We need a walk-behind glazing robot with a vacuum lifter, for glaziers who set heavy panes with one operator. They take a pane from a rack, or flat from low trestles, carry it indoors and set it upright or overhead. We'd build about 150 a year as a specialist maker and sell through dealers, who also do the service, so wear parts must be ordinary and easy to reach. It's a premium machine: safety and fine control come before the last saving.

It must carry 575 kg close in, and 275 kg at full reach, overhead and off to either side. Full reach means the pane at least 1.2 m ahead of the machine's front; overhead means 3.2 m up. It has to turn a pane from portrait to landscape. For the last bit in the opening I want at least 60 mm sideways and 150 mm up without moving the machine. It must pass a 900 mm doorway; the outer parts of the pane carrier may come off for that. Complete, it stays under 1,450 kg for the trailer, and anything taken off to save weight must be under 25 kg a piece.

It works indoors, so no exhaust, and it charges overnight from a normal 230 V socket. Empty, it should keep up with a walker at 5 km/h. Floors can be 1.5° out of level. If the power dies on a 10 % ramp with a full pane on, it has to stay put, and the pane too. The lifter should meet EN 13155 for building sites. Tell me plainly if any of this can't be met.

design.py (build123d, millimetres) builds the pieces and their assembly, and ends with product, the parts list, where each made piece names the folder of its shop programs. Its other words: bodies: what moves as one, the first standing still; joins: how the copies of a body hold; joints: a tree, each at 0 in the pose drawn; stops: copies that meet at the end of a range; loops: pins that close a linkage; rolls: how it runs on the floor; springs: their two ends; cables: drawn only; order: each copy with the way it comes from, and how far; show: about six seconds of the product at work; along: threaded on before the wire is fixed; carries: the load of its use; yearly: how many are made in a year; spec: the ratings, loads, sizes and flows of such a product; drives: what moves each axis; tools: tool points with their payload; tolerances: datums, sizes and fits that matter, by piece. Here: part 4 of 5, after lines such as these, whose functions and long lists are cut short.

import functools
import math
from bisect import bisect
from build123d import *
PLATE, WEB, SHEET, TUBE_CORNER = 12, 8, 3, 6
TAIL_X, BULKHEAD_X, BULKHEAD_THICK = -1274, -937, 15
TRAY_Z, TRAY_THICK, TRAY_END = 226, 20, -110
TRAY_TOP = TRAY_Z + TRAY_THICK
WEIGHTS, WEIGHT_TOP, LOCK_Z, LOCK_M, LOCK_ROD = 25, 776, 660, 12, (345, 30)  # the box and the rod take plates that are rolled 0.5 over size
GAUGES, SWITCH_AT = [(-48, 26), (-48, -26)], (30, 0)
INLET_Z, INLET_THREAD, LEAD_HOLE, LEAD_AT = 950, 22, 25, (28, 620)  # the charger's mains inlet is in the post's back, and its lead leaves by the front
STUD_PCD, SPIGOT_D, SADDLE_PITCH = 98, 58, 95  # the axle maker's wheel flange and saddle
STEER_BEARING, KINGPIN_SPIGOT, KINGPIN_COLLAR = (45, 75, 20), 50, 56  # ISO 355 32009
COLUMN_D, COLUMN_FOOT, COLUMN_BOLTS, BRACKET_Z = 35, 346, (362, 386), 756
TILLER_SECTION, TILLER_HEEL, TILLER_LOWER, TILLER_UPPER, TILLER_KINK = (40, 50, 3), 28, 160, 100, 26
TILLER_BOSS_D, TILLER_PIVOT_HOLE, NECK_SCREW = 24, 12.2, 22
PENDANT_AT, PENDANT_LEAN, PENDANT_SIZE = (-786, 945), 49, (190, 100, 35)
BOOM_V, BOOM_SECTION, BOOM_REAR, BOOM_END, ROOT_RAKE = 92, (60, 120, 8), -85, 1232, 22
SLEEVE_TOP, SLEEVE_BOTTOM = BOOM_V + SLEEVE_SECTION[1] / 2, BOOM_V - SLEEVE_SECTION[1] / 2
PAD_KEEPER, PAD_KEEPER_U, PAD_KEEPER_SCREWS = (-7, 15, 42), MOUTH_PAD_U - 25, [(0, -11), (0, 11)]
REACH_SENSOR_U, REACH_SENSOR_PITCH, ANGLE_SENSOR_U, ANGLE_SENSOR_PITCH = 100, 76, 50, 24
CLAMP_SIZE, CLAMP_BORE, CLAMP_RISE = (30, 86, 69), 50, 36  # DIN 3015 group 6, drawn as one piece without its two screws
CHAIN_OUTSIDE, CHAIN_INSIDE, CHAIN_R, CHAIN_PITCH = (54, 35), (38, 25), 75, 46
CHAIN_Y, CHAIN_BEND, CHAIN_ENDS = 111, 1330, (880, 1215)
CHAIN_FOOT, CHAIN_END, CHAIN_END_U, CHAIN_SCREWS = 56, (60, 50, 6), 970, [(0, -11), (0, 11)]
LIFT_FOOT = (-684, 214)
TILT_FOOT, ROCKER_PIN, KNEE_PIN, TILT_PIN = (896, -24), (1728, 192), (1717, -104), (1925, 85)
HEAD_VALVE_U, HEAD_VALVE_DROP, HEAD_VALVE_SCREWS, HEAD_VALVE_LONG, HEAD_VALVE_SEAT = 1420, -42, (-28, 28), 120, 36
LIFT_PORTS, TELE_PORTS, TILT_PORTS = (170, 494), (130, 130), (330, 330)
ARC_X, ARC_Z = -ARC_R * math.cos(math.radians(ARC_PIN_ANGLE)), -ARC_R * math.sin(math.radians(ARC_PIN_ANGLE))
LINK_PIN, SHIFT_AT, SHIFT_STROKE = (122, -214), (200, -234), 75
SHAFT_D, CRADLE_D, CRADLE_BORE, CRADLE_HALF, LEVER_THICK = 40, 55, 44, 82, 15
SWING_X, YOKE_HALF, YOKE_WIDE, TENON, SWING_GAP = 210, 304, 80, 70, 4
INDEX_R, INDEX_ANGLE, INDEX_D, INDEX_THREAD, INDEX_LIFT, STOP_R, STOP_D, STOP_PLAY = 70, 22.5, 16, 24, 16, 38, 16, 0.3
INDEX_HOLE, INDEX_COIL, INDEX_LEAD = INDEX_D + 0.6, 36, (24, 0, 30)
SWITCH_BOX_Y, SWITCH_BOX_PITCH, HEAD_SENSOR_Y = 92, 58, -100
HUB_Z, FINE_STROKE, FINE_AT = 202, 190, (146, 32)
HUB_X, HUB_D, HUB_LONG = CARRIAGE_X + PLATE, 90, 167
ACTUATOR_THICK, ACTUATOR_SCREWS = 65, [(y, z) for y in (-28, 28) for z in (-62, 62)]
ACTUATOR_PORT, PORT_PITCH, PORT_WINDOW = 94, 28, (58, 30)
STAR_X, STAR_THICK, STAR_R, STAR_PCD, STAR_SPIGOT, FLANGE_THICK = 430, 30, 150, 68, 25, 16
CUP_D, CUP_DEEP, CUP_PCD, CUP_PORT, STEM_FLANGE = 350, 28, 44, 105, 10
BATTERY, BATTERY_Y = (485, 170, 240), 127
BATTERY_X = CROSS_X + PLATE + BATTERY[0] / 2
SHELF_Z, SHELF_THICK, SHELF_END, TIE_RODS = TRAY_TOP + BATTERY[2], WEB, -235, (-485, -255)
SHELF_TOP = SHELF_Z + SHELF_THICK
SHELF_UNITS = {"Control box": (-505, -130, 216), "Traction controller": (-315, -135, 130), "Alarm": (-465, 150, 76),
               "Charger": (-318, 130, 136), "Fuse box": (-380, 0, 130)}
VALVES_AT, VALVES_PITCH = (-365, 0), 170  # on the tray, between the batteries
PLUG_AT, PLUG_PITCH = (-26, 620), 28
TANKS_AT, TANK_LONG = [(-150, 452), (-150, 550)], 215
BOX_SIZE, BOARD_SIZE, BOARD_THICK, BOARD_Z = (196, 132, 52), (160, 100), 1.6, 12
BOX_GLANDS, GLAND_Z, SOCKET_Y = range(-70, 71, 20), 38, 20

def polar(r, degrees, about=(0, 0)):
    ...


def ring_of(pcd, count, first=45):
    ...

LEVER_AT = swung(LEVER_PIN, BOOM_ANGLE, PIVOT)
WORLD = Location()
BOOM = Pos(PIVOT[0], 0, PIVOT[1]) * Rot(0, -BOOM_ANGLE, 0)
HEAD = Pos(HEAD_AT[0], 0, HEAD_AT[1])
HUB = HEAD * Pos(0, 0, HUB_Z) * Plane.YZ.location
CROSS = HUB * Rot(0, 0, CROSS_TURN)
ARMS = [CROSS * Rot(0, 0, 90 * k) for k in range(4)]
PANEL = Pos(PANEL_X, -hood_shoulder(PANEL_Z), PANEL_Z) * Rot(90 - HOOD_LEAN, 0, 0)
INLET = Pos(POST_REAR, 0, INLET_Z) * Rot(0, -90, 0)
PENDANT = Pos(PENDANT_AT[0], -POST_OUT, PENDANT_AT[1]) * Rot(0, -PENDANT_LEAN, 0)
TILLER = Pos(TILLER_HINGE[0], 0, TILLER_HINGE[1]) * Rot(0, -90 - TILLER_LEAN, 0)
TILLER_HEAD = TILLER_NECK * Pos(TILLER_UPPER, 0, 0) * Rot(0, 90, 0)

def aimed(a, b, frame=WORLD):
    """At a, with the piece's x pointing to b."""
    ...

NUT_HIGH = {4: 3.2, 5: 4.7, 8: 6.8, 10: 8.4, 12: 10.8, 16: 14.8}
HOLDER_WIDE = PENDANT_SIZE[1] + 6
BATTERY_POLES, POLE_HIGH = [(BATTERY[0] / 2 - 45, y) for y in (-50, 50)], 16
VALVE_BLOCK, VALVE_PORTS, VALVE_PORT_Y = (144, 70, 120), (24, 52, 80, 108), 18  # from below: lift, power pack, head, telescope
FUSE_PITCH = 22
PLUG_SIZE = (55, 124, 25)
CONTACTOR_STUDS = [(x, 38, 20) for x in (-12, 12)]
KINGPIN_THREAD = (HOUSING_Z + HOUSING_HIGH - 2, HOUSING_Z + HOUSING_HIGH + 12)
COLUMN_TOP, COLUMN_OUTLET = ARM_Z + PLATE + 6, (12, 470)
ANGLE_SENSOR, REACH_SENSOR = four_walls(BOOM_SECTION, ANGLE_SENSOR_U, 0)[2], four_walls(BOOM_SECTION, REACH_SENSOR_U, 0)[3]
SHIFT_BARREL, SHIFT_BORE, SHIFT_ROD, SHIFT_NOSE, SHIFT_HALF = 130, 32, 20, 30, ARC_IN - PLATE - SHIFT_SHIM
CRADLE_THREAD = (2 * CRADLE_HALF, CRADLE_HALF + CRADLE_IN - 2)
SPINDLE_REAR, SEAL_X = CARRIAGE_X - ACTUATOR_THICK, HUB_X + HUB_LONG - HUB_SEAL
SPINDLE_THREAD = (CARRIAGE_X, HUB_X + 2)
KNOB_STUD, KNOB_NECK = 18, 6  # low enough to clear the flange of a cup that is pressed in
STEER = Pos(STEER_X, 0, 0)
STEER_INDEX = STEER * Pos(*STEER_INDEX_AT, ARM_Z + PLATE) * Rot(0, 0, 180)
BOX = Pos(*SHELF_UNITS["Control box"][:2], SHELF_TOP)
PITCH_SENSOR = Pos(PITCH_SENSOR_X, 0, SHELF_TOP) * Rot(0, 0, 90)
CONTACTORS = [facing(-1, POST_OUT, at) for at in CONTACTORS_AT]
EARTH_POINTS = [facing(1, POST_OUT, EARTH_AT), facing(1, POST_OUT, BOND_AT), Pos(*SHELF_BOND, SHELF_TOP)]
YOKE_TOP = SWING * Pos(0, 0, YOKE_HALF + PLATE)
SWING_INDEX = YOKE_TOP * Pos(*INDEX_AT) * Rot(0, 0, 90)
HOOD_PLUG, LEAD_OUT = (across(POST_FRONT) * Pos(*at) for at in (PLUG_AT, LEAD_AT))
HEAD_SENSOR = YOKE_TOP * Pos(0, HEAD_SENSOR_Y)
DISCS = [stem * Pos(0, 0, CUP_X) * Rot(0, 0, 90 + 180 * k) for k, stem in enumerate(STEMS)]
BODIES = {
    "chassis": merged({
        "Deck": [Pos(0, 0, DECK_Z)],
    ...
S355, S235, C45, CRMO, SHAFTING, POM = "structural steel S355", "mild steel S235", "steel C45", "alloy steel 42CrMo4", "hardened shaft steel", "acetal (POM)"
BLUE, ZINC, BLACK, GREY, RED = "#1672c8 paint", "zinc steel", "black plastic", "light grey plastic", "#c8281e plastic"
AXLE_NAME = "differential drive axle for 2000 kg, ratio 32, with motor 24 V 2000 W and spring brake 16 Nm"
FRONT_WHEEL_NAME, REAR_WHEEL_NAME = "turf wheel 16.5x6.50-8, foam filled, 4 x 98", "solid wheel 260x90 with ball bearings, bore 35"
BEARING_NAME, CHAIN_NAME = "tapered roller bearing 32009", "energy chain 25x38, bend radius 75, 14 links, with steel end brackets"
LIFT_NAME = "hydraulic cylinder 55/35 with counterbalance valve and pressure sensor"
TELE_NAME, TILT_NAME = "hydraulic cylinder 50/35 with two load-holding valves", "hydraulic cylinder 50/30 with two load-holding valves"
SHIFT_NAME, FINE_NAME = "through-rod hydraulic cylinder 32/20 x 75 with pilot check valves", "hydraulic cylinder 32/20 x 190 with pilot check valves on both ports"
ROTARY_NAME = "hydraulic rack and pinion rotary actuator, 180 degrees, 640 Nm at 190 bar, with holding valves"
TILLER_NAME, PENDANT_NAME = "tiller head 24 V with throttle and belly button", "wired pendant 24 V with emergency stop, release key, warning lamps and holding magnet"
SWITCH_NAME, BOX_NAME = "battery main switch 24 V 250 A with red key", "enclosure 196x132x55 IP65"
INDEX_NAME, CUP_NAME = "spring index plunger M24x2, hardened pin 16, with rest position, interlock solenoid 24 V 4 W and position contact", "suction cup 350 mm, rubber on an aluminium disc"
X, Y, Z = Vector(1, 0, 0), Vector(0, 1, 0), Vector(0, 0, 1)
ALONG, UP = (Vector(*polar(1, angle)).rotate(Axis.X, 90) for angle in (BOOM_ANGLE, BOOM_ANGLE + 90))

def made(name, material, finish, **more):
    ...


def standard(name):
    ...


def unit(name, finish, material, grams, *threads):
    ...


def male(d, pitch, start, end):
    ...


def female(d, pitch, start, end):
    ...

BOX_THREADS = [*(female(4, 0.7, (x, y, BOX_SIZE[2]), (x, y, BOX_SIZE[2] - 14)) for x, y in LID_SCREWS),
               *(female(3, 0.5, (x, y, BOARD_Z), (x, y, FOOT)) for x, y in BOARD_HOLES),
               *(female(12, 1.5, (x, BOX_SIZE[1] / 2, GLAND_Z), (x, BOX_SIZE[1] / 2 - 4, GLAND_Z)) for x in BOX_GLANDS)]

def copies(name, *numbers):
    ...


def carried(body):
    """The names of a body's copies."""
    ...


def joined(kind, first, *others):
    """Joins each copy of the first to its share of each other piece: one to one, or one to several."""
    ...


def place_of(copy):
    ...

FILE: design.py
def put(name, way=None, travel=150, *numbers):
    """A step for each copy: from a way in the product, or else along the copy's own z (a negative travel: from its other end)."""
    steps = []
    for copy in copies(name, *numbers):
        out = way or Plane(place_of(copy)).z_dir
        steps.append({"put": [copy], "from": out * math.copysign(1, travel), "travel": abs(travel)})
    return steps


def via(name, moves, *numbers):
    """A step for each copy, with its straight moves from its place outward."""
    return [{"put": [copy], "path": moves} for copy in copies(name, *numbers)]


def from_sides(name, travel=150, right=1):
    return put(name, -Y, travel, right) + put(name, Y, travel, right + 1)


def together(names, way, travel=150):
    return [{"put": names, "from": way, "travel": travel}]


def group(name, steps, way=None, travel=150):
    return [{"group": name, "steps": steps}, {"put": ["@" + name], **({"from": way, "travel": travel} if way else {})}]


def first(copy):
    return [{"put": [copy]}]


def cap_steps(size, *numbers):
    return put(f"{size} cap", None, 30, *numbers) + put(f"{size} cap screw", None, 30, *numbers)


def at(frame, x=0, y=0, z=0):
    return (frame * Pos(x, y, z)).position


def hinge(name, on, moves, place, axis=-Y, span=None, **more):
    return {"name": name, "type": "hinge", "on": on, "moves": moves, "at": place, "axis": axis, **({"range": span} if span else {}), **more}


def slide(name, on, moves, place, axis, span, **more):
    return {**hinge(name, on, moves, place, axis, span, **more), "type": "slide"}


def in_boom(point, y=0):
    return at(BOOM, point[0], y, point[1])


def stroke(spans):
    return [spans[0] - spans[1], spans[2] - spans[1]]


def run(body, frame, *points):
    """Points of a cable's way, given in a frame and carried by a body."""
    return [(body, at(frame, *point)) for point in points]


def headings(stops):
    legs = [(b - a).normalized() for (_, a), (_, b) in zip(stops, stops[1:])]
    return [(a + b).normalized() for a, b in zip(legs[:1] + legs, legs + legs[-1:])]


def beside(stops, left, over=0):
    """The way of one line in a bundle."""
    return [(body, p + Y * left + way.cross(Y).normalized() * over) for (body, p), way in zip(stops, headings(stops))]


def cable(kind, *runs):
    stops = [stop for stops in runs for stop in stops]
    return {"d": kind[0], "finish": kind[1], "through": [[body, p, way] for (body, p), way in zip(stops, headings(stops))]}


LIFT_AXIS = Plane(aimed(LIFT_FOOT, LEVER_AT)).x_dir
TILT_AXIS = Plane(aimed(TILT_FOOT, KNEE_PIN, BOOM)).x_dir
CUPS = (1, 2, 3, 4)

PAST_LANDING = [X * 290, Z * 600]
POST_STEPS = [*first("Post back-1"), *from_sides("Post plate"), *put("Post ring", None, 60), *put("Post front", X, 200), *put("Stop bar", -X, 60, 1)]
FRAME_STEPS = [
    *first("Deck-1"), *group("post", POST_STEPS, Z, 300), *put("Bulkhead", -X, 350),
    *via("Column bracket", [Z * 26, Y * 400]), *put("Lock plate", -X), *put("Cross plate", X), *put("Tray", X), *from_sides("Rail"), *put("Axle pad", Z, 300), *put("Nose plate", X),
    *put("Tail plate", -X), *from_sides("Side plate"), *from_sides("Hood landing", 250), *put("Hood tab", Z), *put("Pendant holder", -Y, 250), *put("Lashing ring", None, 250),
    *put("Landing nut", None, 20), *put("Keeper", Y, 20, 1, 2), *put("Hose clamp", Y, 60, 1)]
FORK_STEPS = [*first("Fork crown-1"), *put("Kingpin", Z), *put("Rear axle", -Z), *from_sides("Fork cheek"), *put("Steering seal", Z, 250), *put("Steering cone", Z, 250, 1)]
STEERING_STEPS = [
    *put("Column bush", Z, 60),
    *group("steering unit", [*first("Steering housing-1"), *put("Housing flange", Z), *put("Steering cup", None, -60), *group("fork", FORK_STEPS, -Z, 250),
                             *put("Steering cone", Z, 120, 2), *put("Kingpin nut", Z, 120)], -Z, 300),
    *via("Housing screw", [Z * 40, X * -60, Z * 400], 1, 2), *(step for k, side in ((3, -1), (4, 1)) for step in via("Housing screw", [Z * 180, Y * side * 110, *PAST_LANDING], k)),
    *via("Counterweight", [X * -40, Z * 315, X * -400], 1, 2, 3), *via("Counterweight", [Z * 315, X * -400], *range(4, WEIGHTS + 1)),
    *put("Lock rod", None, 400), *put("Lock washer"), *put("Lock nut"), *put("Box screw"),
    *group("column", [*first("Column-1"), *put("Tiller arm", Z), *put("Tiller cheek", Z), *put("Stop bar", Y, 150, 2, 3)], Z, 430),
    *via("Column bolt", [Y * 110, Z * 70, *PAST_LANDING]), *via("Column nut", [Y * -100, Z * 70, *PAST_LANDING]),
    *together(["Index body-1", "Index pin-1"], Z, 60), *put("Top grommet", Z, 30), *via("Outlet grommet", [X * 20, Y * -100, *PAST_LANDING]),
    *together(["Rear rim-1", "Rear tyre-1"], -Y, 92), *together(["Rear rim-2", "Rear tyre-2"], Y, 92), *cap_steps("Small", 1, 2),
    *group("tiller", [*first("Tiller foot-1"), *put("Tiller boss", Y), *put("Tiller neck", Z),
                      *together(["Tiller head-1", "Tiller grips-1", "Throttle-1", "Belly button-1"], Plane(TILLER_HEAD).z_dir), *put("Neck screw")], Plane(TILLER).x_dir, 200),
    *put("Friction washer", Plane(TILLER).x_dir, 120), *put("Tiller bolt"), *put("Tiller nut")]
AXLE_STEPS = [
    *together(["Drive axle-1", "Axle hub-1", "Axle hub-2"], -Z, 300), *put("Saddle screw"),
    *together(["Front rim-1", "Front tyre-1"], -Y, 200), *together(["Front rim-2", "Front tyre-2"], Y, 200), *put("Wheel nut")]
BODY_STEPS = [
    *put("Mains inlet", None, 60), *put("Lead grommet", X, 30), *put("Hood plug", X), *put("Plug screw"),
    *together(["Lift barrel-1", "Lift rod-1"], LIFT_AXIS, 1300), *put("Post pin", Y, 138, 1), *cap_steps("Large", 1),
    *via("Vacuum pump", [Z * 150, *PAST_LANDING]), *via("Unit screw", [Z * 150, *PAST_LANDING], 1, 2, 3, 4), *put("Contactor"), *put("Unit screw", None, 150, 5, 6, 7, 8),
    *via("Vacuum tank", [X * 20, Z * 30, *PAST_LANDING]), *put("Vacuum valve", X, 100),
    *via("Power pack", [X * 40, Z * 130, *PAST_LANDING]), *via("Pack screw", [Z * 420, *PAST_LANDING], 1, 2),
    *put("Valve block", Z, 600), *put("Pack screw", Z, 600, 3, 4), *put("Battery", Z, 600), *put("Tie rod", Z, 600), *put("Shelf", Z, 100), *put("Tie nut", Z, 100),
    *group("control box", [*first("Control box-1"), *put("Gland"), *put("Logic board"), *put("Board screw"), *put("Control lid"), *put("Lid screw")], Z, 400),
    *(step for name in list(SHELF_UNITS)[1:] for step in put(name, Z, 400)), *put("Shelf screw", None, 400), *put("Earth washer", None, 400), *put("Earth screw", None, 400),
    *put("Angle sensor", None, 400, 1), *put("Angle screw", None, 400, 1, 2)]
SLEEVE_STEPS = [
    *first("Sleeve-1"), *put("Mouth strap", -UP), *put("Top strap", UP), *put("Tilt lug", -UP), *put("Rocker boss", UP), *from_sides("Tip lug"), *put("Tip cheek", ALONG), *put("Tilt boss", Y, 200, 1),
    *put("Tip floor", -UP), *put("Keeper", Y, 60, 5, 6), *put("Hose clamp", Y, 60, 3), *put("Chain foot", Y),
    *put("Rocker bush"), *put("Tilt bush", None, 150, 1, 2), *put("Head valve"), *put("Valve screw")]
BOOM_STEPS = [
    *first("Boom tube-1"), *put("Boom end"), *from_sides("Root packer"), *from_sides("Root plate"), *put("Boom boss", Y),
    *put("Keeper", Y, 60, 3, 4), *put("Hose clamp", Y, 60, 2), *put("Carrier block", Y), *put("Boom bush"), *put("Reach sensor", None, 250), *put("Reach screw", None, 250),
    *put("Angle sensor", None, 150, 2), *put("Angle screw", None, 150, 3, 4), *put("Nose pad", None, -60), *group("sleeve", SLEEVE_STEPS, ALONG, 500),
    *put("Mouth pad", -ALONG, 200), *put("Pad keeper", -ALONG), *put("Pad keeper screw"), *put("Side pad", -ALONG, 200), *put("Rear pad", None, 60),
    *from_sides("Collar plate"), *put("Collar screw"), *put("Side pad screw"), *put("Pad cover"), *put("Top pad screw"),
    *together(["Energy chain-1", "Chain end-1"], Y), *put("Chain screw"), *put("Chain carrier", UP), *put("Carrier screw"), *put("Chain end screw"),
    *together(["Telescope barrel-1", "Telescope rod-1"], UP), *put("Root pin", Y), *put("Lug pin", Y, 150, 1), *cap_steps("Small", 4, 5)]
LINKAGE_STEPS = [
    *group("link", [*first("Tilt boss-2"), *from_sides("Link plate"), *put("Link bush"), *put("Tilt bush", None, 150, 3, 4)], -UP),
    *group("cradle", [*first("Cradle lever-1"), *put("Cradle tube", Y, 200), *put("Shaft bush"), *together(["Shift barrel-1", "Shift rod-1"], -Y, 200)], Y, 250),
    *put("Cradle nut"),
    *together(["Tilt barrel-1", "Tilt rod-1"], -UP), *put("Lug pin", Y, 150, 2), *cap_steps("Small", 6),
    *put("Rocker pin", Y), *from_sides("Rocker plate"), *cap_steps("Small", 7, 8, 9, 10)]
CARRIAGE_STEPS = [
    *first("Carriage plate-1"), *put("Runner", -X), *put("Hub", X), *put("Hub gusset", X), *put("Carriage lug", Z), *put("Runner bush"),
    *put("Hub cup", None, -150), *put("Hub cone", None, -150), *put("Hub seal", X), *put("Spindle", X, 250), *put("Spindle nut", -X),
    *put("Key", Plane(CROSS).x_dir, 30, 1), *put("Key", Plane(CROSS).x_dir, -30, 2), *together(["Rotary case-1", "Rotary pinion-1"], -X), *put("Rotary screw")]
GATE_STEPS = [
    *first("Gate bottom-1"), *put("Gate channel", Z), *put("Gate top", Z), *put("Gate bush"), *group("carriage", CARRIAGE_STEPS, X, 250),
    *put("Guide rod", Z, 620), *together(["Fine barrel-1", "Fine rod-1"], -X), *put("Gate screw"), *put("Fine rod screw", None, 130)]
HEAD_STEPS = [
    *first("Yoke bottom-1"), *put("Shaft lug", -Z), *put("Arc", -Y, 150, 1), *put("Yoke top", Y), *put("Arc", Y, 150, 2), *group("gate", GATE_STEPS, X, 250),
    *put("Gate shim", X, 250), *put("Swing stud", None, -55), *put("Stud washer"), *put("Stud nut"), *put("Swing stop", Z), *together(["Index body-2", "Index pin-2"], Z),
    *put("Swing switch"), *put("Switch screw"), *put("Angle sensor", None, 150, 3), *put("Angle screw", None, 150, 5, 6)]
CROSS_STEPS = [
    *put("Star dowel", X), *put("Cross star", X), *put("Star screw"), *put("Distributor", X),
    *(step for k, arm in zip(CUPS, ARMS) for step in [
        *put("Cross arm", Plane(arm).x_dir, 150, k), *put("Arm bolt", None, 150, 2 * k - 1, 2 * k),
        *group(f"holder {k}", [*first(f"Cup sleeve-{k}"), *put("Cup guide", X, 150, k), *put("Weld nut", X, 150, k),
                               *put("Guide bush", None, 60, 2 * k - 1, 2 * k)], Plane(arm).x_dir, 400),
        *put("Knob", X, 150, k), *put("Arm stop", None, 40, k), *put("Arm plug", Plane(arm).x_dir, 150, k), *put("Cup spring", X, 150, k), *put("Cup stem", X, 200, k),
        *put("Stem washer", None, 40, k), *put("Stem screw", None, 40, k), *together([f"Cup disc-{k}", f"Cup rubber-{k}"], X),
        *(step for name in ("Cup seal", "Cup screw") for step in put(name, None, 150, *range(4 * k - 3, 4 * k + 1)))])]
HOOD_STEPS = [
    *first("Hood-1"), *put("Panel"), *put("Panel screw"), *put("Panel nut", None, 40), *put("Gauge"), *put("Gauge nut", None, 40),
    *put("Main switch", None, -60), *put("Switch collar"),
    {**put("Switch key")[0], "turn": {"at": at(place_of("Switch key-1")), "axis": Plane(PANEL).z_dir, "angle": 90}}]

# Rails
#   24 V, 29.4 on charge: two 12 V 150 Ah batteries in series, through the 175 A main fuse and the main switch to the bus bar of the three branch fuses.
#   The charger gives 15 A through a 20 A fuse on the battery's side, so it charges with the main switch off. Every return goes to the battery's minus.
#   230 V: from the inlet in the post to the charger, which has its own fuse. The earth core has a screw of its own on the post, and a second screw there bonds the shelf.
#   The hood carries no mains. It lifts over the bumper and slides off the post on the loops of its leads; then the hood plug and the gauges' push-in fittings free it.
#   Drive, 100 A fuse: contactor 1 and the traction controller. Pump, 125 A fuse: contactor 2. Both on 25 mm2 cable.
#   Controls, 15 A fuse: logic board, 9 A at most, which makes 5 V, 0.5 A. Each vacuum circuit, the pendant, the head's valves, the sensors and the alarm have a fuse on it.
# Loads and sensors, with their driver and cable
#   Axle motor (84 A, 240 A peak) and its spring brake (1.3 A): traction controller, motor cable. The controller starts at no more than 0.9 m/s2, stops at 0.9, and then lets the brake close.
#   Tiller throttle and belly button: traction controller, tiller cable through the steering column.
#   Forward enable, reverse enable and speed lines of the traction controller: logic board, gland 8. With a pane on the cups, or the boom out or up, travel is held to 2 km/h.
#   Power pack motor (105 A): contactor 2. Contactor coils (0.3 A each): logic board, gland 1.
#   Vacuum pumps (2.5 A each), release valves (0.3 A each) and vacuum switches: logic board, gland 2.
#   Angle sensor on the shelf (RS-485): logic board, gland 8.
#   Alarm (0.1 A): logic board, gland 8. It sounds unless the board holds it off: under 0.75 bar in either circuit, at the load limit, and from its own cell without supply.
#   Pendant keys, lamps and stop button: logic board, gland 3. The stop opens the feed of both contactors and of all valves; the vacuum pumps stay on.
#   The release valves get their feed only through the stop button and the pendant's release key, so the controller alone cannot drop a pane.
#   Pressure sensor on the lift cylinder: logic board, gland 4.
#   Four selector valves at the head (0.8 A each), swing switch, reach sensor and two angle sensors (RS-485): logic board, gland 5, along the boom.
#   Solenoid (0.2 A) and contact of each index plunger: logic board; the swing's by gland 5 and the swing switch's box, the steering's by gland 8 and the tiller cable.
#   Six solenoids and the flow valve of the valve block (0.8 A each): logic board, gland 6. Gland 7 is the board's supply.
# Load monitor
#   It works out the pane's weight from the lift pressure, the boom's angle and reach, and the head's tilt, and stops every move that leads out of this chart:
#   575 kg with the telescope in, the head straight and the boom under 35 degrees; 275 kg elsewhere, and swung only with the boom under 20 degrees.
#   The boom rises past 20 degrees, or swung past level, only with the steering's pin home, and that pin stays barred until the boom is back: so it never tips under 6 degrees.
#   The swing's pin is freed only with 275 kg or less, the boom level or lower or the steering's pin home, and the swing's axis within 2 degrees of plumb; no axis moves until it is home again.
#   On a cross slope over 2 degrees, which the boom's angle sensor also reads, it stops the lift; over 3 it sounds the alarm and stops travel, except backing off.
#   With a pane on, it stops forward travel down a slope from 2 degrees, which the angle sensor on the shelf reads; if that sensor is dead, it counts as such a slope.
#   A dead swing switch counts as swung, a dead contact as a pin that is out, and an unfed solenoid bars its pin.
# Vacuum
#   The pumps hold 0.85 bar, and under 0.75 in either circuit the lift only lowers. At 0.75, with a friction of 0.45, the four cups hold 12.1 kN in shear, 2.1 times the rated pane.
#   One circuit alone still holds the rated pane, with 6.05 kN; where each circuit must hold twice the load (EN 13155, building sites), panes over 300 kg are strapped to the cross.
# Oil
#   The flow valve ramps every start and stop, and gives 10, 50 or 100 % of an axis's speed by the pendant's keys. Full flow is 4.8 l/min for lift and telescope.
#   Regulators in the head valve hold tilt to 1.2, side shift to 0.45, fine lift to 0.7 and rotation to 0.18 l/min.
PLUS, MINUS, MOTOR_CABLE, LEAD = (10, "#c8281e rubber"), (10, "black rubber"), (16, "black rubber"), (6, "black rubber")
MAINS, EARTH, THIN, WIRE = (8, "#e07818 rubber"), (4, "#9ab82a rubber"), (4, "black rubber"), (1, "steel")
HOSE, TWIN_HOSE, FINE_HOSE, WRAPPED, SUCTION = (11, "black rubber"), (10, "black rubber"), (8, "black rubber"), (18, "black rubber"), (7, "#aab4bc plastic")
SHELF = Pos(0, 0, SHELF_TOP)
POLES = [(BATTERY_X + x, side * BATTERY_Y + y, POLE_HIGH - SHELF_THICK) for side in (-1, 1) for x, y in BATTERY_POLES]
STUDS = [tuple(at(SHELF.inverse() * contactor, *stud)) for contactor in CONTACTORS for stud in CONTACTOR_STUDS]
CONTROL_FUSE, DRIVE_FUSE, PUMP_FUSE, CHARGER_FUSE, MAIN_FUSE = (SHELF_UNITS["Fuse box"][0] + k * FUSE_PITCH for k in range(-2, 3))
SERVICE_LOOP_X = -520
LIFT_BARREL, TILT_BARREL = place_of("Lift barrel-1"), place_of("Tilt barrel-1")


def below(*points):
    """Under the hood, with heights from the shelf."""
    return run("chassis", SHELF, *points)


def from_board(gland):
    x = BOX_GLANDS[gland - 1]
    return run("chassis", BOX, (x, SOCKET_Y, BOARD_Z + 10), (x, SOCKET_Y + 14, GLAND_Z), (x, 54, GLAND_Z), (x, 86, GLAND_Z), (x, 94, GLAND_Z))


def from_valves(row, side, rise):
    """From a port of the valve block, back between the batteries and up through the shelf's notch at x = rise."""
    y, z = side * VALVE_PORT_Y, TRAY_TOP + VALVE_PORTS[row]
    return run("chassis", WORLD, (VALVES_AT[0] - VALVE_BLOCK[0] / 2 - 4, y, z), (rise + 45, y, z), (rise + 13, y, z + 13), (rise, y, z + 45), (rise, y, SHELF_Z - 10))


def clamped(body, number):
    return run(body, place_of(f"Hose clamp-{number}"), *((x, 0, CLAMP_RISE) for x in (-45, -20, 20, 45)))


def service_loop(y, z, r):
    """Forward along y and back on the right, with heights from the shelf; it unrolls as the hood slides off."""
    return [(*polar(r, angle, (SERVICE_LOOP_X, y - r)), z) for angle in (90, 45, 0, -45, -90)]

def plugged(pole, end):
    """From outside into the lower (-1) or upper (1) end of the hood plug."""
    return run("chassis", HOOD_PLUG, *((pole * PLUG_PITCH / 2, end * (PLUG_SIZE[1] / 2 + out), PLUG_SIZE[2] / 2) for out in (18, 0)))


# Out of the hood's slot, up the outside of the left post plate, and in a slack bow past the head of the boom's pin
UP_THE_POST = (run("chassis", WORLD, (-720, 46, 740), (-716, 58, 812), (-748, 100, 900)) + clamped("chassis", 1)
               + run("chassis", WORLD, (-818, 108, 1100), (-900, 108, 1170)))
OVER_THE_PIN = clamped("boom", 2)
DOWN_THE_POST = (run("chassis", INLET, (0, 0, -32), (-12, 0, -55), (-44, 0, -66)) + run("chassis", LEAD_OUT, (-4, 130, -40), (0, 44, -52), (0, 13, -41), (0, 0, -10), (0, 0, 8)))
IN_THE_CARRIER = run("boom", BOOM, (152, 102, 146), *((u, CHAIN_Y, BOOM_V + CHAIN_R) for u in (230, 320, 560)))
CHAIN_LOOP = [polar(CHAIN_R, angle, (CHAIN_BEND, BOOM_V)) for angle in range(90, -91, -30)]
TELESCOPE_LOOP = (run("sleeve", BOOM, *((u, CHAIN_Y, v) for u, v in [(CHAIN_BEND - 40, BOOM_V + CHAIN_R), *CHAIN_LOOP, *((u, BOOM_V - CHAIN_R) for u in (1290, 1150, 1112))]),
                      (1083, 106, 28), (1071, 94, 54), (1083, 81, 81)) + clamped("sleeve", 3) + run("sleeve", BOOM, (1260, 62, BOOM_V)))
TO_THE_HEAD = UP_THE_POST + OVER_THE_PIN + IN_THE_CARRIER + TELESCOPE_LOOP
BOOM_LEAD, SENSOR_SPLICE = beside(TO_THE_HEAD, 0, -6), len(UP_THE_POST + OVER_THE_PIN)  # the boom's two sensors branch off ahead of the chain carrier
VALVE_IN, VALVE_OUT = HEAD_VALVE_U - HEAD_VALVE_LONG / 2, HEAD_VALVE_U + HEAD_VALVE_LONG / 2
UNDER_THE_TIP = run("sleeve", BOOM, (1590, 68, 36), (1700, 68, 20), (1770, 72, 34), (1820, 88, 58))
TILT_LOOP = run("yoke", HEAD, (-62, 86, 30), (-28, 66, 130))
# The hoses of the side shift and the fine lift loop over the tilt shaft, with slack for the whole tilt and swing
SHIFT_LOOP = run("cradle", HEAD, *((x, 90, z) for x, z in (polar(48, angle) for angle in range(180, -1, -45))))
FINE_LOOP = run("yoke", HEAD, (-46, 104, 80), (-20, 104, 126), (30, 104, 126), (58, 104, 80), (80, 108, -40))
UNDER_THE_GATE = run("cradle", HEAD, (52, 86, -124), (68, 85, -165), (106, 85, -178), (136, 85, -183), (170, 84, -194), (226, 84, -205))

CABLES = [
    # Battery and motor cables
    cable(MINUS, below(POLES[1], (-188, -45, 28), (-188, 45, 28), POLES[2])),
    cable(PLUS, below(POLES[0], (-200, -160, 58), (-260, -80, 84), (-320, -20, 84), (MAIN_FUSE, -10, 48))),
    cable(PLUS, below((MAIN_FUSE, 10, 46), (-350, 8, 100), (-480, -20, 124), (-620, -62, 84), (-706, -56, 18)), plugged(-1, -1)),
    cable(PLUS, plugged(-1, 1)[::-1], below((-731, -45, 230), (-700, -60, 242), (-620, -70, 220), *service_loop(-70, 202, 38), (-660, -148, 190)), run("chassis", PANEL, (43, 0, -47))),
    cable(PLUS, plugged(1, 1)[::-1], below((-733, -20, 234), (-700, -44, 254), (-620, -58, 234), *service_loop(-58, 214, 46), (-660, -150, 212), (-725, -148, 204)), run("chassis", PANEL, (17, 0, -47))),
    cable(PLUS, plugged(1, -1)[::-1], below((-722, -26, 4), (-690, -56, 30), (-620, -60, 110), (-480, -40, 140), (-430, -10, 85), (CONTROL_FUSE, -10, 48))),
    cable(PLUS, below((DRIVE_FUSE, 10, 46), (-406, 6, 96), (-480, -70, 116), (-700, -88, 140), STUDS[1])),
    cable(PLUS, below(STUDS[0], (-805, -116, 132), (-700, -124, 124), (-440, -125, 82), (-388, -125, 62), (-372, -125, 38))),
    cable(PLUS, below((PUMP_FUSE, 10, 46), (-388, 16, 124), (-480, -30, 165), (-640, -80, 212), STUDS[3])),
    cable(PLUS, below(STUDS[2], (-795, -87, 244), (-740, -76, 238), (-716, -10, 222), (-700, 76, 196), (-702, 116, 168), (-735, 119, 165))),
    cable(MINUS, below((-735, 143, 165), (-660, 150, 160), (-400, 160, 100), (-230, 172, 72), POLES[3])),
    cable(MINUS, below((-258, -110, 26), (-222, -100, 34), (-210, -30, 52), (-205, 120, 50), POLES[3])),
    cable(MOTOR_CABLE, below((-258, -135, 26), (-200, -130, 28), (-135, -120, 14), (-112, -100, -70), (-100, -78, -140), (-72, -75, -158))),
    cable(LEAD, below((-318, 65, 30), (-326, 44, 56), (-348, 22, 66), (CHARGER_FUSE, 10, 46))),
    cable(LEAD, below((-258, 150, 30), (-225, 158, 32), POLES[3])),
    # Mains lead, its earth core, and the shelf's bond
    cable(MAINS, beside(DOWN_THE_POST, -2), below((-700, 46, 124), (-640, 110, 118), (-480, 180, 110), (-410, 176, 60), (-378, 170, 30))),
    cable(EARTH, beside(DOWN_THE_POST, 4.5), below((-728, 52, 132), (-730, 76, 170), (-738, 78, 220)), run("chassis", EARTH_POINTS[0], (24, 0, 6), (4, 0, 3))),
    cable(EARTH, run("chassis", EARTH_POINTS[1], (1, 4, 3), (6, 16, 5), (40, 28, 8)), below((-690, 92, 206), (-600, 150, 110), (-530, 192, 20)), run("chassis", EARTH_POINTS[2], (-4, 0, 3))),
    # Control cables, and the reach sensor's wire
    cable(THIN, run("boom", REACH_SENSOR, (28, -16, 20), (44, -20, 18)), run("boom", BOOM, (157, 38, 24), (162, 56, 44), (166, 68, 76), (160, 88, 116)), [BOOM_LEAD[SENSOR_SPLICE]]),
    cable(THIN, run("boom", ANGLE_SENSOR, (20, 0, 6), (40, 6, 6)), run("boom", BOOM, (116, 36, 158), (138, 66, 148)), [BOOM_LEAD[SENSOR_SPLICE]]),
    cable(THIN, run("yoke", HEAD_SENSOR, (0, 13, 6), (-10, 40, 6)), run("yoke", YOKE_TOP, (-56, -20, 6), (-56, 24, 6), (-12, SWITCH_BOX_Y - 44, 10), (0, SWITCH_BOX_Y - 25, 12))),
    cable(THIN, run("yoke", SWING_INDEX, INDEX_LEAD, (44, 4, 26)), run("yoke", YOKE_TOP, (42, SWITCH_BOX_Y - 4, 18), (23, SWITCH_BOX_Y - 2, 18))),
    cable(THIN, run("steering", STEER_INDEX, INDEX_LEAD, (40, -4, 26), (54, -16, 18)), run("steering", STEER, (-112, -2, 832), (-130, 0, 830))),
    cable(THIN, below((-420, -100, 64), (-400, -80, 62), (-402, -52, 52), (-420, -34, 40))),
    cable(WIRE, run("boom", REACH_SENSOR, (REACH_SENSOR_PITCH / 2 - 6, 18, 26)), run("sleeve", BOOM, (PAD_KEEPER_U - 5, PAD_KEEPER_SCREWS[0][1], SLEEVE_BOTTOM - PLATE - 1))),
    cable(LEAD, from_board(1), below((-570, -30, 58), (-578, -54, 94), (-640, -66, 104), (-740, -84, 110), (-779, -84, 112))),
    cable(LEAD, below((-779, -92, 112), (-755, -100, 132), (-755, -100, 158), (-779, -92, 178))),
    cable(LEAD, from_board(2), below((-556, -22, 66), (-575, -70, 82), (-630, -135, 66), (-656, -159, 58))),
    cable(LEAD, below((-656, -165, 58), (-636, -170, 36), (-636, -170, -16), (-656, -165, -40))),
    cable(LEAD, below((-657, -154, -48), (-668, -130, -90), (-690, -112, -150), (-726, -108, -160))),
    cable(LEAD, below((-657, -164, -48), (-668, -172, -90), (-690, -176, -150), (-726, -178, -160))),
    cable(LEAD, from_board(3), below((-535, -22, 66), (-600, -56, 140), (-700, -52, 250), (-738, -56, 305), (-775, -95, 316), (-822, -118, 336), (-862, -122, 346), (-880, -120, 363)),
          run("chassis", PENDANT, (-PENDANT_SIZE[0] / 2 - 14, -HOLDER_WIDE / 2, 12), (-PENDANT_SIZE[0] / 2, -HOLDER_WIDE / 2, 12))),
    cable(LEAD, from_board(4), below((-522, -30, 30), (-556, -32, 0), (-572, -30, -80)), run("lift barrel", LIFT_BARREL, (LIFT_PORTS[0], -12, -54))),
    cable(LEAD, from_board(5), below((-497, -20, 70), (-540, 56, 175), (-670, 56, 196)), BOOM_LEAD[:SENSOR_SPLICE + 1]),
    cable(LEAD, BOOM_LEAD[SENSOR_SPLICE:], run("sleeve", BOOM, (VALVE_IN - 40, 60, 78), (VALVE_IN, 60, 76))),
    cable(LEAD, from_board(6), below((-484, -20, 28), (-516, -30, 16), (-528, -33, -14), (-500, -33, -50), (-450, -24, -76), (-430, -11, -90))),
    cable(LEAD, from_board(7), below((-452, -18, 52), (-446, 6, 66))),
    cable((4, PLUS[1]), below((-446, 6, 66), (-432, 12, 66), (CONTROL_FUSE, 10, 46))),
    cable(THIN, below((-446, 6, 66), (-424, 44, 70), (-300, 48, 72), (-240, 66, 66), (-206, 140, 36), POLES[3])),
    cable(LEAD, from_board(8), below((-420, -34, 40))),
    cable(THIN, below((-420, -34, 40), (-392, -50, 34), (-384, -80, 28), (-372, -96, 26))),
    cable(THIN, below((-420, -34, 40), (-440, -30, 24), (-462, 0, 22), (-465, 70, 16), (-465, 120, 16))),
    cable(THIN, below((-420, -34, 40), (-392, -44, 22), (-340, -50, 10), (-304, -48, 7)), run("chassis", PITCH_SENSOR, (-36, 2, 6), (-20, 0, 6))),
    cable(LEAD, run("tiller", TILLER_HEAD, (16, 0, -40)), run("tiller", TILLER, (TILLER_LOWER, 0, -16), (60, 0, -17), (0, 0, -17), (-TILLER_HEEL, 0, -16)),
          run("steering", STEER, (-170, 0, 834), (-130, 0, 830), (-70, 0, 838), (-28, 0, 866), (0, 0, 838), (0, 0, 800), (0, 0, 540), (-4, 0, 492), (COLUMN_D / 2 - 2, 0, COLUMN_OUTLET[1])),
          below((-874, -14, -26), (-868, -60, -22), (-846, -84, -4), (-700, -76, 8), (-630, -90, 62), (-420, -100, 64), (-398, -104, 60), (-385, -108, 36), (-372, -110, 26))),
    cable(LEAD, run("sleeve", BOOM, (VALVE_OUT, 56, 72)), beside(UNDER_THE_TIP + TILT_LOOP, -8, 14),
          run("yoke", HEAD, (10, 70, 320), (100, SWITCH_BOX_Y, 436), (SWING_X - 23, SWITCH_BOX_Y + 14, ARC_Z + YOKE_HALF + 27))),
    # Hydraulic hoses; beyond the head valve each function has a twin hose
    cable(HOSE, from_valves(1, 1, -552), below((-558, 34, 30), (-594, 84, 52), (-665, 103, 28), (-731, 103, 23))),
    cable(HOSE, from_valves(1, -1, -552), below((-550, 6, 52), (-586, 104, 74), (-665, 129, 32), (-731, 129, 23))),
    cable(HOSE, from_valves(0, 1, -580)[:3], run("lift barrel", LIFT_BARREL, (LIFT_PORTS[0] - 28, 10, -46))),
    cable(HOSE, from_valves(0, -1, -565), below((-562, -8, 80)), run("lift barrel", LIFT_BARREL, (LIFT_PORTS[1] - 50, 0, -48), (LIFT_PORTS[1], 0, -46))),
    *(cable(HOSE, from_valves(3, side, -524), below((-528, 22 + 12 * side, 76), (-590, 54 + 6 * side, 126 + 6 * side), (-690, 58 + 6 * side, 162)), beside(UP_THE_POST + OVER_THE_PIN, 6 * side, 18),
            run("boom", BOOM, (116 + 9 * side, 68, 156), (120 + 9 * side, 64, 205), (110 + 9 * side, 54, 240), (100 + 9 * side, 20, 246)))
      for side in (-1, 1)),
    *(cable(HOSE, from_valves(2, side, -538), below((-542, 34 + 12 * side, 96), (-590, 74 + left, 156 + left), (-680, 68 + left, 176)), beside(TO_THE_HEAD, left, 6),
            run("sleeve", BOOM, (VALVE_IN - 50, 60 + left, 66), (VALVE_IN, 60 + left, 58)))
      for side, left in ((-1, -6), (1, 6))),
    *(cable(HOSE, run("sleeve", BOOM, (VALVE_IN, 60 + apart / 2, 30), (VALVE_IN - 44, 60 + apart / 2, 16), (VALVE_IN - 80 + apart, 62, -40 - apart)),
            run("tilt barrel", TILT_BARREL, (TILT_PORTS[0] + 30 + apart, 56, -34 - apart / 2), (TILT_PORTS[0] + apart, 20, -40)))
      for apart in (-12, 12)),
    cable(TWIN_HOSE, run("sleeve", BOOM, (VALVE_OUT, 54, 26)), beside(UNDER_THE_TIP, -6, -15), SHIFT_LOOP, UNDER_THE_GATE,
          run("cradle", HEAD, (254, 73, -213), (265, 48, -224), (250, 24, -232), (SHIFT_AT[0] + 20, 16, SHIFT_AT[1]))),
    cable(TWIN_HOSE, run("sleeve", BOOM, (VALVE_OUT, 70, 26)), beside(UNDER_THE_TIP, 6, -15), FINE_LOOP,
          run("gate", HEAD, (110, 100, -112), (FINE_AT[0], FINE_AT[1] + 42, -122))),
    cable(WRAPPED, run("sleeve", BOOM, (VALVE_OUT, 62, 48)), beside(UNDER_THE_TIP + TILT_LOOP, 0), run("yoke", HEAD, (4, -50, 230), (50, -90, 350), (118, 0, 460), (164, -20, 575), (232, -20, 594)),
          run("carriage", HEAD, (296, -14, 520), (330, 0, 420), (336, 0, 370))),
    *(cable(FINE_HOSE, run("carriage", HUB, (y / 3, 168, 336), (y * 0.8, 126, 332), (y, ACTUATOR_PORT + 6, 304), (y, ACTUATOR_PORT, 276), (y, ACTUATOR_PORT, HUB_X + 14)))
      for y in (-PORT_PITCH / 2, PORT_PITCH / 2)),
    # Two vacuum circuits: pump, manifold, gauge, and through the hollow spindle to two diagonal cups each
    cable(SUCTION, below((-718, -92, -111), (-694, -112, -106), (-694, -190, -82), (-702, -206, -52), (-704, -186, -40))),
    cable(SUCTION, below((-718, -162, -111), (-690, -186, -102), (-680, -214, -20), (-696, -208, 46), (-704, -186, 58))),
    cable(SUCTION, below((-686, -134, -30), (-668, -122, 10), (-664, -112, 96), (-620, -108, 142), *service_loop(-108, 150, 30), (-700, -150, 150), (-780, -124, 152)), run("chassis", PANEL, (GAUGES[1][0], GAUGES[1][1], -48), (*GAUGES[1], -20))),
    cable(SUCTION, below((-704, -150, 76), (-694, -130, 124), (-630, -100, 162), *service_loop(-98, 168, 30), (-680, -130, 172), (-780, -108, 194)), run("chassis", PANEL, (GAUGES[0][0], GAUGES[0][1], -44), (*GAUGES[0], -20))),
    *(cable(SUCTION, below((-704, -98, z), (-704, -62, z + 22), (-708, left + 10, 140)), beside(TO_THE_HEAD, 2 * left, -6), run("sleeve", BOOM, (VALVE_IN, 62 + left, 94), (VALVE_OUT, 64 + left, 92)),
            beside(UNDER_THE_TIP + TILT_LOOP, 4 + left, 14), beside(run("yoke", HEAD, (-12, 52, 226), (44, 40, 292), (92, 16, 262)), left),
            run("carriage", HEAD, (128, left, HUB_Z + 4), (SPINDLE_REAR, left, HUB_Z)), run("cross", HUB, (left, 0, STAR_X), (left, 0, STAR_X + STAR_THICK + 10)))
      for z, left in ((-40, -4), (58, 4))),
    *(cable(SUCTION, run("cross", arm, (*polar(34, 45), STAR_X + STAR_THICK + 24), (*polar(110, 45), STAR_X + STAR_THICK + 24)),
            run(f"cup {k}", disc, (CUP_PORT + 24, 130, -76), (CUP_PORT + 4, 30, -70), (CUP_PORT, 0, -34)))
      for k, arm, disc in zip(CUPS, ARMS, DISCS)),
]

product = {
    "name": "Glazing robot with vacuum lifter",
    "yearly": 150,
    "pieces": {
        "Deck": made("Deck", S355, BLUE),
        "Steering housing": made("Steering housing", S355, BLUE),
        "Housing flange": made("Housing flange", S355, BLUE),
        "Housing screw": standard("ISO10642 M10x30"),
        "Post plate": made("Post plate", S355, BLUE),
        "Post ring": made("Post ring", S355, BLUE),
        "Post back": made("Post back", S355, BLUE),
        "Post front": made("Post front", S355, BLUE),
        "Bulkhead": made("Bulkhead", S355, BLUE, threads=[female(LOCK_M, 1.75, (0, LOCK_Z, 0), (0, LOCK_Z, BULKHEAD_THICK))]),
        "Column bracket": made("Column bracket", S355, BLUE),
        "Lock plate": made("Lock plate", S355, BLUE),
        "Lashing ring": unit("weld-on lashing ring 1 t", BLUE, "mild steel S235", 150),
        "Tail plate": made("Tail plate", S355, BLUE),
        "Cross plate": made("Cross plate", S355, BLUE),
        "Tray": made("Tray", S355, BLUE, threads=[female(10, 1.5, (x, 0, 0), (x, 0, TRAY_THICK)) for x in TIE_RODS]),
        "Rail": made("Rail", S355, BLUE),
        "Side plate": made("Side plate", S355, BLUE),
        "Axle pad": made("Axle pad", S355, BLUE),
        "Nose plate": made("Nose plate", S355, BLUE),
        "Hood landing": made("Hood landing", S235, BLUE),
        "Hood tab": made("Hood tab", S235, BLUE),
        "Pendant holder": made("Pendant holder", S235, BLUE),
        "Keeper": made("Keeper", S235, BLUE),
        "Landing nut": unit("weld nut DIN 929 M5", BLUE, "mild steel S235", 1.3, female(5, 0.8, (0, 0, 0), (0, 0, NUT_HIGH[5]))),
        "Hose clamp": unit("hose clamp DIN 3015 for 50 mm, with weld plate and rubber insert", "black paint", "steel", 320),
        "Steering cup": unit(BEARING_NAME, "steel", "bearing steel 100Cr6", 115),
        "Steering cone": unit(BEARING_NAME, "steel", "bearing steel 100Cr6", 225),
        "Steering seal": unit("V-ring dust seal for a 56 mm shaft", "black rubber", "rubber NBR", 26),
        "Column bush": unit("flanged plastic bush 35x40x15", BLACK, "acetal (POM)", 8),
        "Drive axle": unit(AXLE_NAME, "dark grey paint", "steel", 46000),
        "Axle hub": unit(AXLE_NAME, ZINC, "steel", 2300, *(male(12, 1.5, (x, y, 24), (x, y, 0)) for x, y in ring_of(STUD_PCD, 4))),
        "Saddle screw": standard("ISO4762 M12x20"),
        "Front rim": unit(FRONT_WHEEL_NAME, "#b9bcc4 paint", "steel", 3800),
        "Front tyre": unit(FRONT_WHEEL_NAME, "black rubber", "rubber", 9000),
        "Wheel nut": standard("ISO4032 M12x1.5"),
        "Counterweight": made("Counterweight", S235, ZINC),
        "Lock rod": standard("ROD M12x345"),
        "Lock washer": standard("ISO7089 M12"),
        "Lock nut": standard("ISO7040 M12"),
        "Box screw": standard("ISO7380 M8x12"),
        "Power pack": unit("hydraulic power pack 24 V 2 kW, 190 bar, 5 l tank", "dark grey paint", "steel", 21000),
        "Pack screw": standard("ISO4017 M8x16"),
        "Vacuum pump": unit("diaphragm vacuum pump 24 V 60 W, 28 l/min, down to 100 mbar absolute", "aluminium", "aluminium", 1900),
        "Vacuum tank": unit("vacuum reserve tank 1 l", "black paint", "steel", 1100, male(12, 1.75, (0, 0, 0), (0, 0, -14)), female(14, 1.5, (0, 0, TANK_LONG), (0, 0, TANK_LONG - 18))),
        "Vacuum valve": unit("vacuum manifold 24 V 8 W with water trap, filter, check valve, switch and release valve", "brass", "brass", 550, male(14, 1.5, (0, 0, 0), (0, 0, -12))),
        "Contactor": unit("DC contactor 24 V coil 7 W, 125 A", BLACK, "bakelite", 380),
        "Unit screw": standard("ISO4762 M5x12"),
        "Hood plug": unit("keyed two-pole battery connector 175 A, mated pair", RED, "PC", 330),
        "Plug screw": standard("ISO4762 M5x30"),
        "Battery": unit("sealed lead-acid battery 12 V 150 Ah", "dark grey plastic", "PP", 45000),
        "Tie rod": standard("ROD M10x280"),
        "Shelf": made("Shelf", S235, ZINC),
        "Tie nut": standard("ISO7040 M10"),
        "Control box": unit(BOX_NAME, GREY, "ABS", 260, *BOX_THREADS),
        "Control lid": unit(BOX_NAME, GREY, "ABS", 80),
        "Traction controller": unit("traction controller 24 V 250 A with brake output", "aluminium", "aluminium", 1300),
        "Valve block": unit("cartridge valve block 24 V: proportional flow valve 20 W, three 4/3 valves 20 W, relief 210 bar, and 110 bar to extend", "aluminium", "aluminium", 6500),
        "Charger": unit("battery charger 230 V to 24 V 15 A, 420 W, with mains fuse and thermal cut-out", "black paint", "aluminium", 1900),
        "Fuse box": unit("fuse box 32 V with two bus bars, 175 A, 125 A, 100 A, 20 A and 15 A", BLACK, "PBT-GF30", 250),
        "Alarm": unit("warning sounder 24 V 2 W, 100 dB, with back-up cell and timer", BLACK, "ABS", 120),
        "Shelf screw": standard("ISO4762 M5x10"),
        "Earth washer": unit("serrated lock washer DIN 6798 A 5.3", ZINC, "spring steel", 0.3),
        "Earth screw": standard("ISO4762 M5x8"),
        "Logic board": made("Logic board", "FR4", "green"),
        "Board screw": standard("ISO4762 M3x8"),
        "Gland": {"bought": "GLAND M12"},
        "Lid screw": standard("ISO4762 M4x12"),
        "Hood": made("Hood", "ASA", "#a9dcf3 plastic"),
        "Hood washer": standard("ISO7089 M5"),
        "Hood screw": standard("ISO7380 M5x12"),
        "Mains inlet": unit("mains inlet 230 V 16 A with earth pin, cap and moulded-on lead, IP44", BLACK, "PA6 V0", 45, male(INLET_THREAD, 1.5, (0, 0, 0), (0, 0, -WEB))),
        "Lead grommet": unit("push-in rubber grommet for a 25 mm hole, bore 14", "black rubber", "rubber EPDM", 5),
        "Panel": made("Panel", S235, BLUE),
        "Panel screw": standard("ISO7380 M4x12"),
        "Panel nut": standard("ISO10511 M4"),
        "Gauge": unit("vacuum gauge 40 mm, rear stem", "white plastic", "ABS", 70, male(10, 1, (0, 0, 0), (0, 0, -22))),
        "Gauge nut": standard("ISO4035 M10x1"),
        "Main switch": unit(SWITCH_NAME, BLACK, "PA6", 220, male(22, 1.5, (0, 0, 20), (0, 0, 0))),
        "Switch key": unit(SWITCH_NAME, RED, "PA6", 25),
        "Switch collar": unit("yellow ring nut M22x1.5 for a panel switch", "yellow plastic", "PA6", 25, female(22, 1.5, (0, 0, 0), (0, 0, 6))),
        "Bumper": made("Bumper", S235, BLUE),
        "Bumper cap": made("Bumper cap", C45, BLUE),
        "Bumper screw": standard("ISO10642 M10x30"),
        "Pendant": unit(PENDANT_NAME, "#77837a paint", "aluminium", 700),
        "Stop button": unit(PENDANT_NAME, RED, "PA6", 30),
        "Post pin": made("Post pin", CRMO, "steel"),
        "Lever pin": made("Lever pin", CRMO, "steel"),
        "Root pin": made("Root pin", CRMO, "steel"),
        "Lug pin": made("Lug pin", CRMO, "steel"),
        "Small cap": made("Small cap", C45, ZINC),
        "Small cap screw": standard("ISO10642 M8x20"),
        "Large cap": made("Large cap", C45, ZINC),
        "Large cap screw": standard("ISO10642 M10x25"),
        "Kingpin": made("Kingpin", C45, BLUE, threads=[male(STEER_BEARING[0], 1.5, (0, 0, KINGPIN_THREAD[1]), (0, 0, KINGPIN_THREAD[0]))]),
        "Fork crown": made("Fork crown", S355, BLUE),
        "Fork cheek": made("Fork cheek", S355, BLUE),
        "Rear axle": made("Rear axle", S355, BLUE),
        "Kingpin nut": unit("lock nut KM9 M45x1.5, self-locking", "steel", "steel", 120, female(45, 1.5, (0, 0, 0), (0, 0, 10))),
        "Column": made("Column", S355, BLUE),
        "Column bolt": standard("ISO4017 M8x50"),
        "Column nut": standard("ISO7040 M8"),
        "Tiller arm": made("Tiller arm", S355, BLUE),
        "Tiller cheek": made("Tiller cheek", S355, BLUE),
        "Stop bar": made("Stop bar", S355, BLUE),
        "Top grommet": unit("push-in rubber grommet for a 25 mm hole", "black rubber", "rubber EPDM", 4),
        "Outlet grommet": unit("push-in rubber grommet for a 12 mm hole", "black rubber", "rubber EPDM", 1),
        "Friction washer": unit("friction washer 13x24x3, 90 Shore A", "black rubber", "rubber NBR", 1),
        "Tiller bolt": standard("ISO4017 M12x85"),
        "Tiller nut": standard("ISO7040 M12"),
        "Rear rim": unit(REAR_WHEEL_NAME, "#b9bcc4 paint", "steel", 2200),
        "Rear tyre": unit(REAR_WHEEL_NAME, "black rubber", "rubber", 3400),
        "Tiller foot": made("Tiller foot", S355, BLUE),
        "Tiller boss": made("Tiller boss", S355, BLUE),
        "Tiller neck": made("Tiller neck", S355, BLUE),
        "Tiller head": unit(TILLER_NAME, "#8f909c plastic", "PA6-GF30", 1100, female(8, 1.25, (0, 17, -NECK_SCREW), (0, -3, -NECK_SCREW))),
        "Tiller grips": unit(TILLER_NAME, BLACK, "PA6-GF30", 600),
        "Throttle": unit(TILLER_NAME, "#4d9a45 plastic", "PA6", 80),
        "Belly button": unit(TILLER_NAME, RED, "PA6", 60),
        "Neck screw": standard("ISO7380 M8x20"),
        "Lift barrel": unit(LIFT_NAME, BLUE, "steel", 9200),
        "Lift rod": unit(LIFT_NAME, "chrome", "steel", 7200),
        "Boom tube": made("Boom tube", S355, BLUE),
        "Boom end": made("Boom end", S355, BLUE),
        "Root packer": made("Root packer", S355, BLUE),
        "Root plate": made("Root plate", S355, BLUE),
        "Boom boss": made("Boom boss", S355, BLUE),
        "Boom bush": unit("PTFE-lined bronze bush 40x46x40", "bronze", "phosphor bronze", 140),
        "Reach sensor": unit("draw-wire sensor 24 V 1 W, 1000 mm, RS-485", "aluminium", "aluminium", 300),
        "Reach screw": standard("ISO4762 M5x12"),
        "Angle sensor": unit("two-axis inclinometer 24 V 0.5 W, RS-485", BLACK, "PBT-GF30", 30),
        "Angle screw": standard("ISO4762 M5x20"),
        "Nose pad": made("Nose pad", POM, "white plastic"),
        "Carrier block": made("Carrier block", S235, BLUE),
        "Chain carrier": made("Chain carrier", S235, BLUE),
        "Carrier screw": standard("ISO4762 M8x20"),
        "Chain end": unit(CHAIN_NAME, ZINC, "steel", 140, *(female(5, 0.8, (x, y, CHAIN_END[2]), (x, y, 0)) for x, y in CHAIN_SCREWS)),
        "Chain end screw": standard("ISO7380 M5x8"),
        "Chain foot": made("Chain foot", S235, BLUE),
        "Energy chain": unit(CHAIN_NAME, BLACK, "PA6-GF30", 650),
        "Chain screw": standard("ISO7380 M5x12"),
        "Telescope barrel": unit(TELE_NAME, BLUE, "steel", 9500),
        "Telescope rod": unit(TELE_NAME, "chrome", "steel", 7200),
        "Sleeve": made("Sleeve", S355, BLUE),
        "Mouth strap": made("Mouth strap", S355, BLUE),
        "Top strap": made("Top strap", S355, BLUE),
        "Tilt lug": made("Tilt lug", S355, BLUE),
        "Tip lug": made("Tip lug", S355, BLUE),
        "Rocker boss": made("Rocker boss", S355, BLUE),
        "Rocker bush": unit("PTFE-lined bronze bush 25x28x30", "bronze", "phosphor bronze", 35),
        "Tip cheek": made("Tip cheek", S355, BLUE),
        "Tip floor": made("Tip floor", S355, BLUE),
        "Tilt boss": made("Tilt boss", S355, BLUE),
        "Tilt bush": unit("PTFE-lined bronze bush 55x60x40", "bronze", "phosphor bronze", 155),
        "Rear pad": made("Rear pad", POM, "white plastic"),
        "Side pad": made("Side pad", POM, "white plastic"),
        "Collar plate": made("Collar plate", S355, BLUE),
        "Collar screw": standard("ISO7380 M5x10"),
        "Side pad screw": standard("ISO7380 M5x12"),
        "Pad cover": made("Pad cover", S355, BLUE),
        "Top pad screw": standard("ISO7380 M5x10"),
        "Mouth pad": made("Mouth pad", POM, "white plastic"),
        "Pad keeper": made("Pad keeper", S235, ZINC),
        "Pad keeper screw": standard("ISO7380 M6x20"),
        "Head valve": unit("cartridge valve block, four selector valves 24 V 20 W, each with a pressure-compensated flow regulator", "black paint", "aluminium", 1900),
        "Valve screw": standard("ISO4762 M5x40"),
        "Tilt barrel": unit(TILT_NAME, BLUE, "steel", 5700),
        "Tilt rod": unit(TILT_NAME, "chrome", "steel", 3800),
        "Rocker plate": made("Rocker plate", S355, BLUE),
        "Rocker pin": made("Rocker pin", CRMO, "steel"),
        "Link plate": made("Link plate", S355, BLUE),
        "Link bush": unit("PTFE-lined bronze bush 25x28x12", "bronze", "phosphor bronze", 14),
        "Cradle lever": made("Cradle lever", S355, BLUE),
        "Cradle tube": made("Cradle tube", S355, "chrome", threads=[male(CRADLE_D, 2, *((0, 0, z) for z in CRADLE_THREAD))]),
        "Shaft bush": unit("PTFE-lined bronze bush 40x44x30", "bronze", "phosphor bronze", 68),
        "Cradle nut": unit("lock nut KM11 M55x2, self-locking", "steel", "steel", 160, female(CRADLE_D, 2, (0, 0, 0), (0, 0, 11))),
        "Shift barrel": unit(SHIFT_NAME, BLUE, "steel", 800, male(SHIFT_NOSE, 1.5, (0, 0, LEVER_THICK), (0, 0, 0))),
        "Shift rod": unit(SHIFT_NAME, "chrome", "steel", 700, *(female(8, 1.25, (0, 0, side * SHIFT_HALF), (0, 0, side * (SHIFT_HALF - 18))) for side in (-1, 1))),
        "Shift shim": unit("pack of shim rings DIN 988 8x14", "steel", "steel", 2),
        "Shift screw": standard("ISO4762 M8x30"),
        "Arc": made("Arc", S355, BLUE),
        "Yoke top": made("Yoke top", S355, BLUE),
        "Yoke bottom": made("Yoke bottom", S355, BLUE),
        "Shaft lug": made("Shaft lug", S355, BLUE),
        "Tilt shaft": made("Tilt shaft", CRMO, "chrome"),
        "Link shaft": made("Link shaft", CRMO, "chrome"),
        "Swing stud": made("Swing stud", CRMO, ZINC),
        "Stud washer": standard("ISO7089 M16"),
        "Stud nut": standard("ISO7040 M16"),
        "Swing stop": standard("ISO4762 M16x25"),
        "Index body": unit(INDEX_NAME, "stainless steel", "stainless steel", 250, male(INDEX_THREAD, 2, (0, 0, 0), (0, 0, -PLATE))),
        "Index pin": unit(INDEX_NAME, "stainless steel", "stainless steel", 150),
        "Swing switch": unit("inductive switch 24 V, M12, 4 mm range, in a junction box", "white plastic", "ABS", 90),
        "Switch screw": standard("ISO4762 M5x12"),
        "Gate bottom": made("Gate bottom", S355, BLUE),
        "Gate channel": made("Gate channel", S235, BLUE),
        "Gate top": made("Gate top", S355, BLUE),
        "Gate bush": unit("PTFE-lined flanged bronze bush 30x34x14", "bronze", "phosphor bronze", 32),
        "Gate shim": unit("pack of hardened shim rings DIN 988 30x42", "steel", "steel", 10),
        "Guide rod": made("Guide rod", SHAFTING, "chrome"),
        "Fine barrel": unit(FINE_NAME, BLUE, "steel", 1600, female(10, 1.5, (0, 0, 0), (0, 0, 17))),
        "Fine rod": unit(FINE_NAME, "chrome", "steel", 850, female(10, 1.5, (0, 0, 0), (0, 0, -18))),
        "Gate screw": standard("ISO10642 M10x25"),
        "Fine rod screw": standard("ISO4762 M10x35"),
        "Carriage plate": made("Carriage plate", S355, BLUE),
        "Runner": made("Runner", S355, BLUE),
        "Carriage lug": made("Carriage lug", S355, BLUE),
        "Hub": made("Hub", S355, BLUE),
        "Hub gusset": made("Hub gusset", S355, BLUE),
        "Runner bush": unit("PTFE-lined bronze bush 30x34x40", "bronze", "phosphor bronze", 70),
        "Hub cup": unit(BEARING_NAME, "steel", "bearing steel 100Cr6", 115),
        "Hub cone": unit(BEARING_NAME, "steel", "bearing steel 100Cr6", 225),
        "Hub seal": unit("shaft seal 55x75x7", "black rubber", "rubber NBR", 25),
        "Rotary case": unit(ROTARY_NAME, BLUE, "steel", 7000, *(female(10, 1.5, (y, z, ACTUATOR_THICK), (y, z, ACTUATOR_THICK - 17)) for y, z in ACTUATOR_SCREWS)),
        "Rotary pinion": unit(ROTARY_NAME, "steel", "steel", 700),
        "Rotary screw": standard("ISO4762 M10x25"),
        "Spindle": made("Spindle", CRMO, "steel", threads=[male(45, 1.5, (0, 0, SPINDLE_THREAD[0]), (0, 0, SPINDLE_THREAD[1]))]),
        "Spindle nut": unit("lock nut KM9 M45x1.5, self-locking", "steel", "steel", 120, female(45, 1.5, (0, 0, 0), (0, 0, 10))),
        "Key": unit("parallel key DIN 6885 A 10x8x50", "steel", "steel", 30),
        "Cross star": made("Cross star", S355, ZINC),
        "Star dowel": {"bought": "ISO2338 10x32"},
        "Star screw": standard("ISO4762 M12x45"),
        "Distributor": unit("vacuum distributor, two circuits, four barbs", "aluminium", "aluminium", 160),
        "Cross arm": made("Cross arm", S355, ZINC),
        "Arm bolt": standard("ISO4017 M10x25"),
        "Arm plug": unit("ribbed tube plug 40x40", BLACK, "LDPE", 15),
        "Arm stop": standard("ISO4762 M5x8"),
        "Cup sleeve": made("Cup sleeve", S355, ZINC),
        "Cup guide": made("Cup guide", S355, ZINC),
        "Guide bush": unit("PTFE-lined flanged bronze bush 20x23x21.5", "bronze", "phosphor bronze", 22),
        "Weld nut": unit("weld nut DIN 929 M10", ZINC, "mild steel S235", 12, female(10, 1.5, (0, 0, 0), (0, 0, NUT_HIGH[10]))),
        "Knob": unit("star knob 44 mm with M10 steel stud and dog point", BLACK, "steel", 45, male(10, 1.5, (0, 0, KNOB_STUD), (0, 0, 0))),
        "Cup spring": made("Cup spring", "spring steel", ZINC),
        "Cup stem": made("Cup stem", CRMO, ZINC),
        "Stem washer": standard("ISO7089 M12"),
        "Stem screw": standard("ISO4017 M12x20"),
        "Cup disc": unit(CUP_NAME, "aluminium", "aluminium", 1850),
        "Cup rubber": unit(CUP_NAME, "#e2e2de rubber", "rubber EPDM", 1250),
        "Cup seal": unit("bonded seal M8, 8.7x14x1", ZINC, "steel", 1),
        "Cup screw": standard("ISO7380 M8x20"),
    },

    "bodies": {body: carried(body) for body in BODIES},
    "joins": [
        # Screws that carry load in steel, and have no lock nut, are set in threadlocker.
        # MAG fillet welds
        *joined("weld", "Deck", "Post plate", "Bulkhead", "Cross plate", "Rail", "Tail plate"), *joined("weld", "Steering housing", "Housing flange"),
        *joined("weld", "Post plate", "Post ring", "Post back", "Post front", "Cross plate", "Lashing ring"),
        *joined("weld", "Bulkhead", "Column bracket", "Side plate", "Hood landing"),
        *joined("weld", "Post back", "Column bracket", "Lock plate", ["Stop bar-1"]),
        *joined("weld", "Rail", "Cross plate", "Tray", "Axle pad", "Nose plate", "Side plate", "Hood tab"),
        *joined("weld", "Tail plate", "Side plate"),
        ["Pendant holder-1", "Post plate-1", "weld"], *joined("weld", "Hood landing", "Landing nut"),
        *joined("weld", ["Post plate-2", "Post plate-2", "Root plate-2", "Root plate-2", "Tip lug-2", "Tilt lug-2"], "Keeper"),
        *joined("weld", ["Post plate-2", "Root plate-2", "Sleeve-1"], "Hose clamp"), ["Root plate-2", "Carrier block-1", "weld"],
        *joined("weld", "Fork crown", "Kingpin", "Fork cheek"), *joined("weld", "Rear axle", "Fork cheek"),
        *joined("weld", "Tiller arm", "Column", "Tiller cheek"),
        *(pair for bar in copies("Stop bar", 2, 3) for pair in joined("weld", [bar], "Tiller cheek")),
        *joined("weld", "Tiller foot", "Tiller boss", "Tiller neck"),
        *joined("weld", "Boom tube", "Boom end", "Root packer"), *joined("weld", "Root plate", "Root packer", "Boom boss"),
        *joined("weld", "Sleeve", "Mouth strap", "Top strap", "Tip lug", "Tip cheek", "Chain foot"), *joined("weld", "Mouth strap", "Tilt lug"), *joined("weld", "Tip lug", "Rocker boss"),
        *joined("weld", "Tip floor", "Sleeve", "Tip cheek"), *joined("weld", "Tip cheek", ["Tilt boss-1"]), *joined("weld", "Link plate", ["Tilt boss-2"]), *joined("weld", "Cradle lever", "Cradle tube"),
        *joined("weld", "Arc", "Yoke top", "Yoke bottom", "Shaft lug"), *joined("weld", "Yoke bottom", "Shaft lug"),
        *joined("weld", "Gate channel", "Gate bottom", "Gate top"),
        *joined("weld", "Carriage plate", "Runner", "Hub", "Hub gusset", "Carriage lug"), *joined("weld", "Hub gusset", "Hub", "Carriage lug"),
        *joined("weld", "Cup sleeve", "Cup guide", "Weld nut"),
        # Bearings, bushes and plugs
        *joined("press", "Steering housing", "Steering cup"), *joined("press", "Kingpin", "Steering seal"), *joined("press", "Column bracket", "Column bush"),
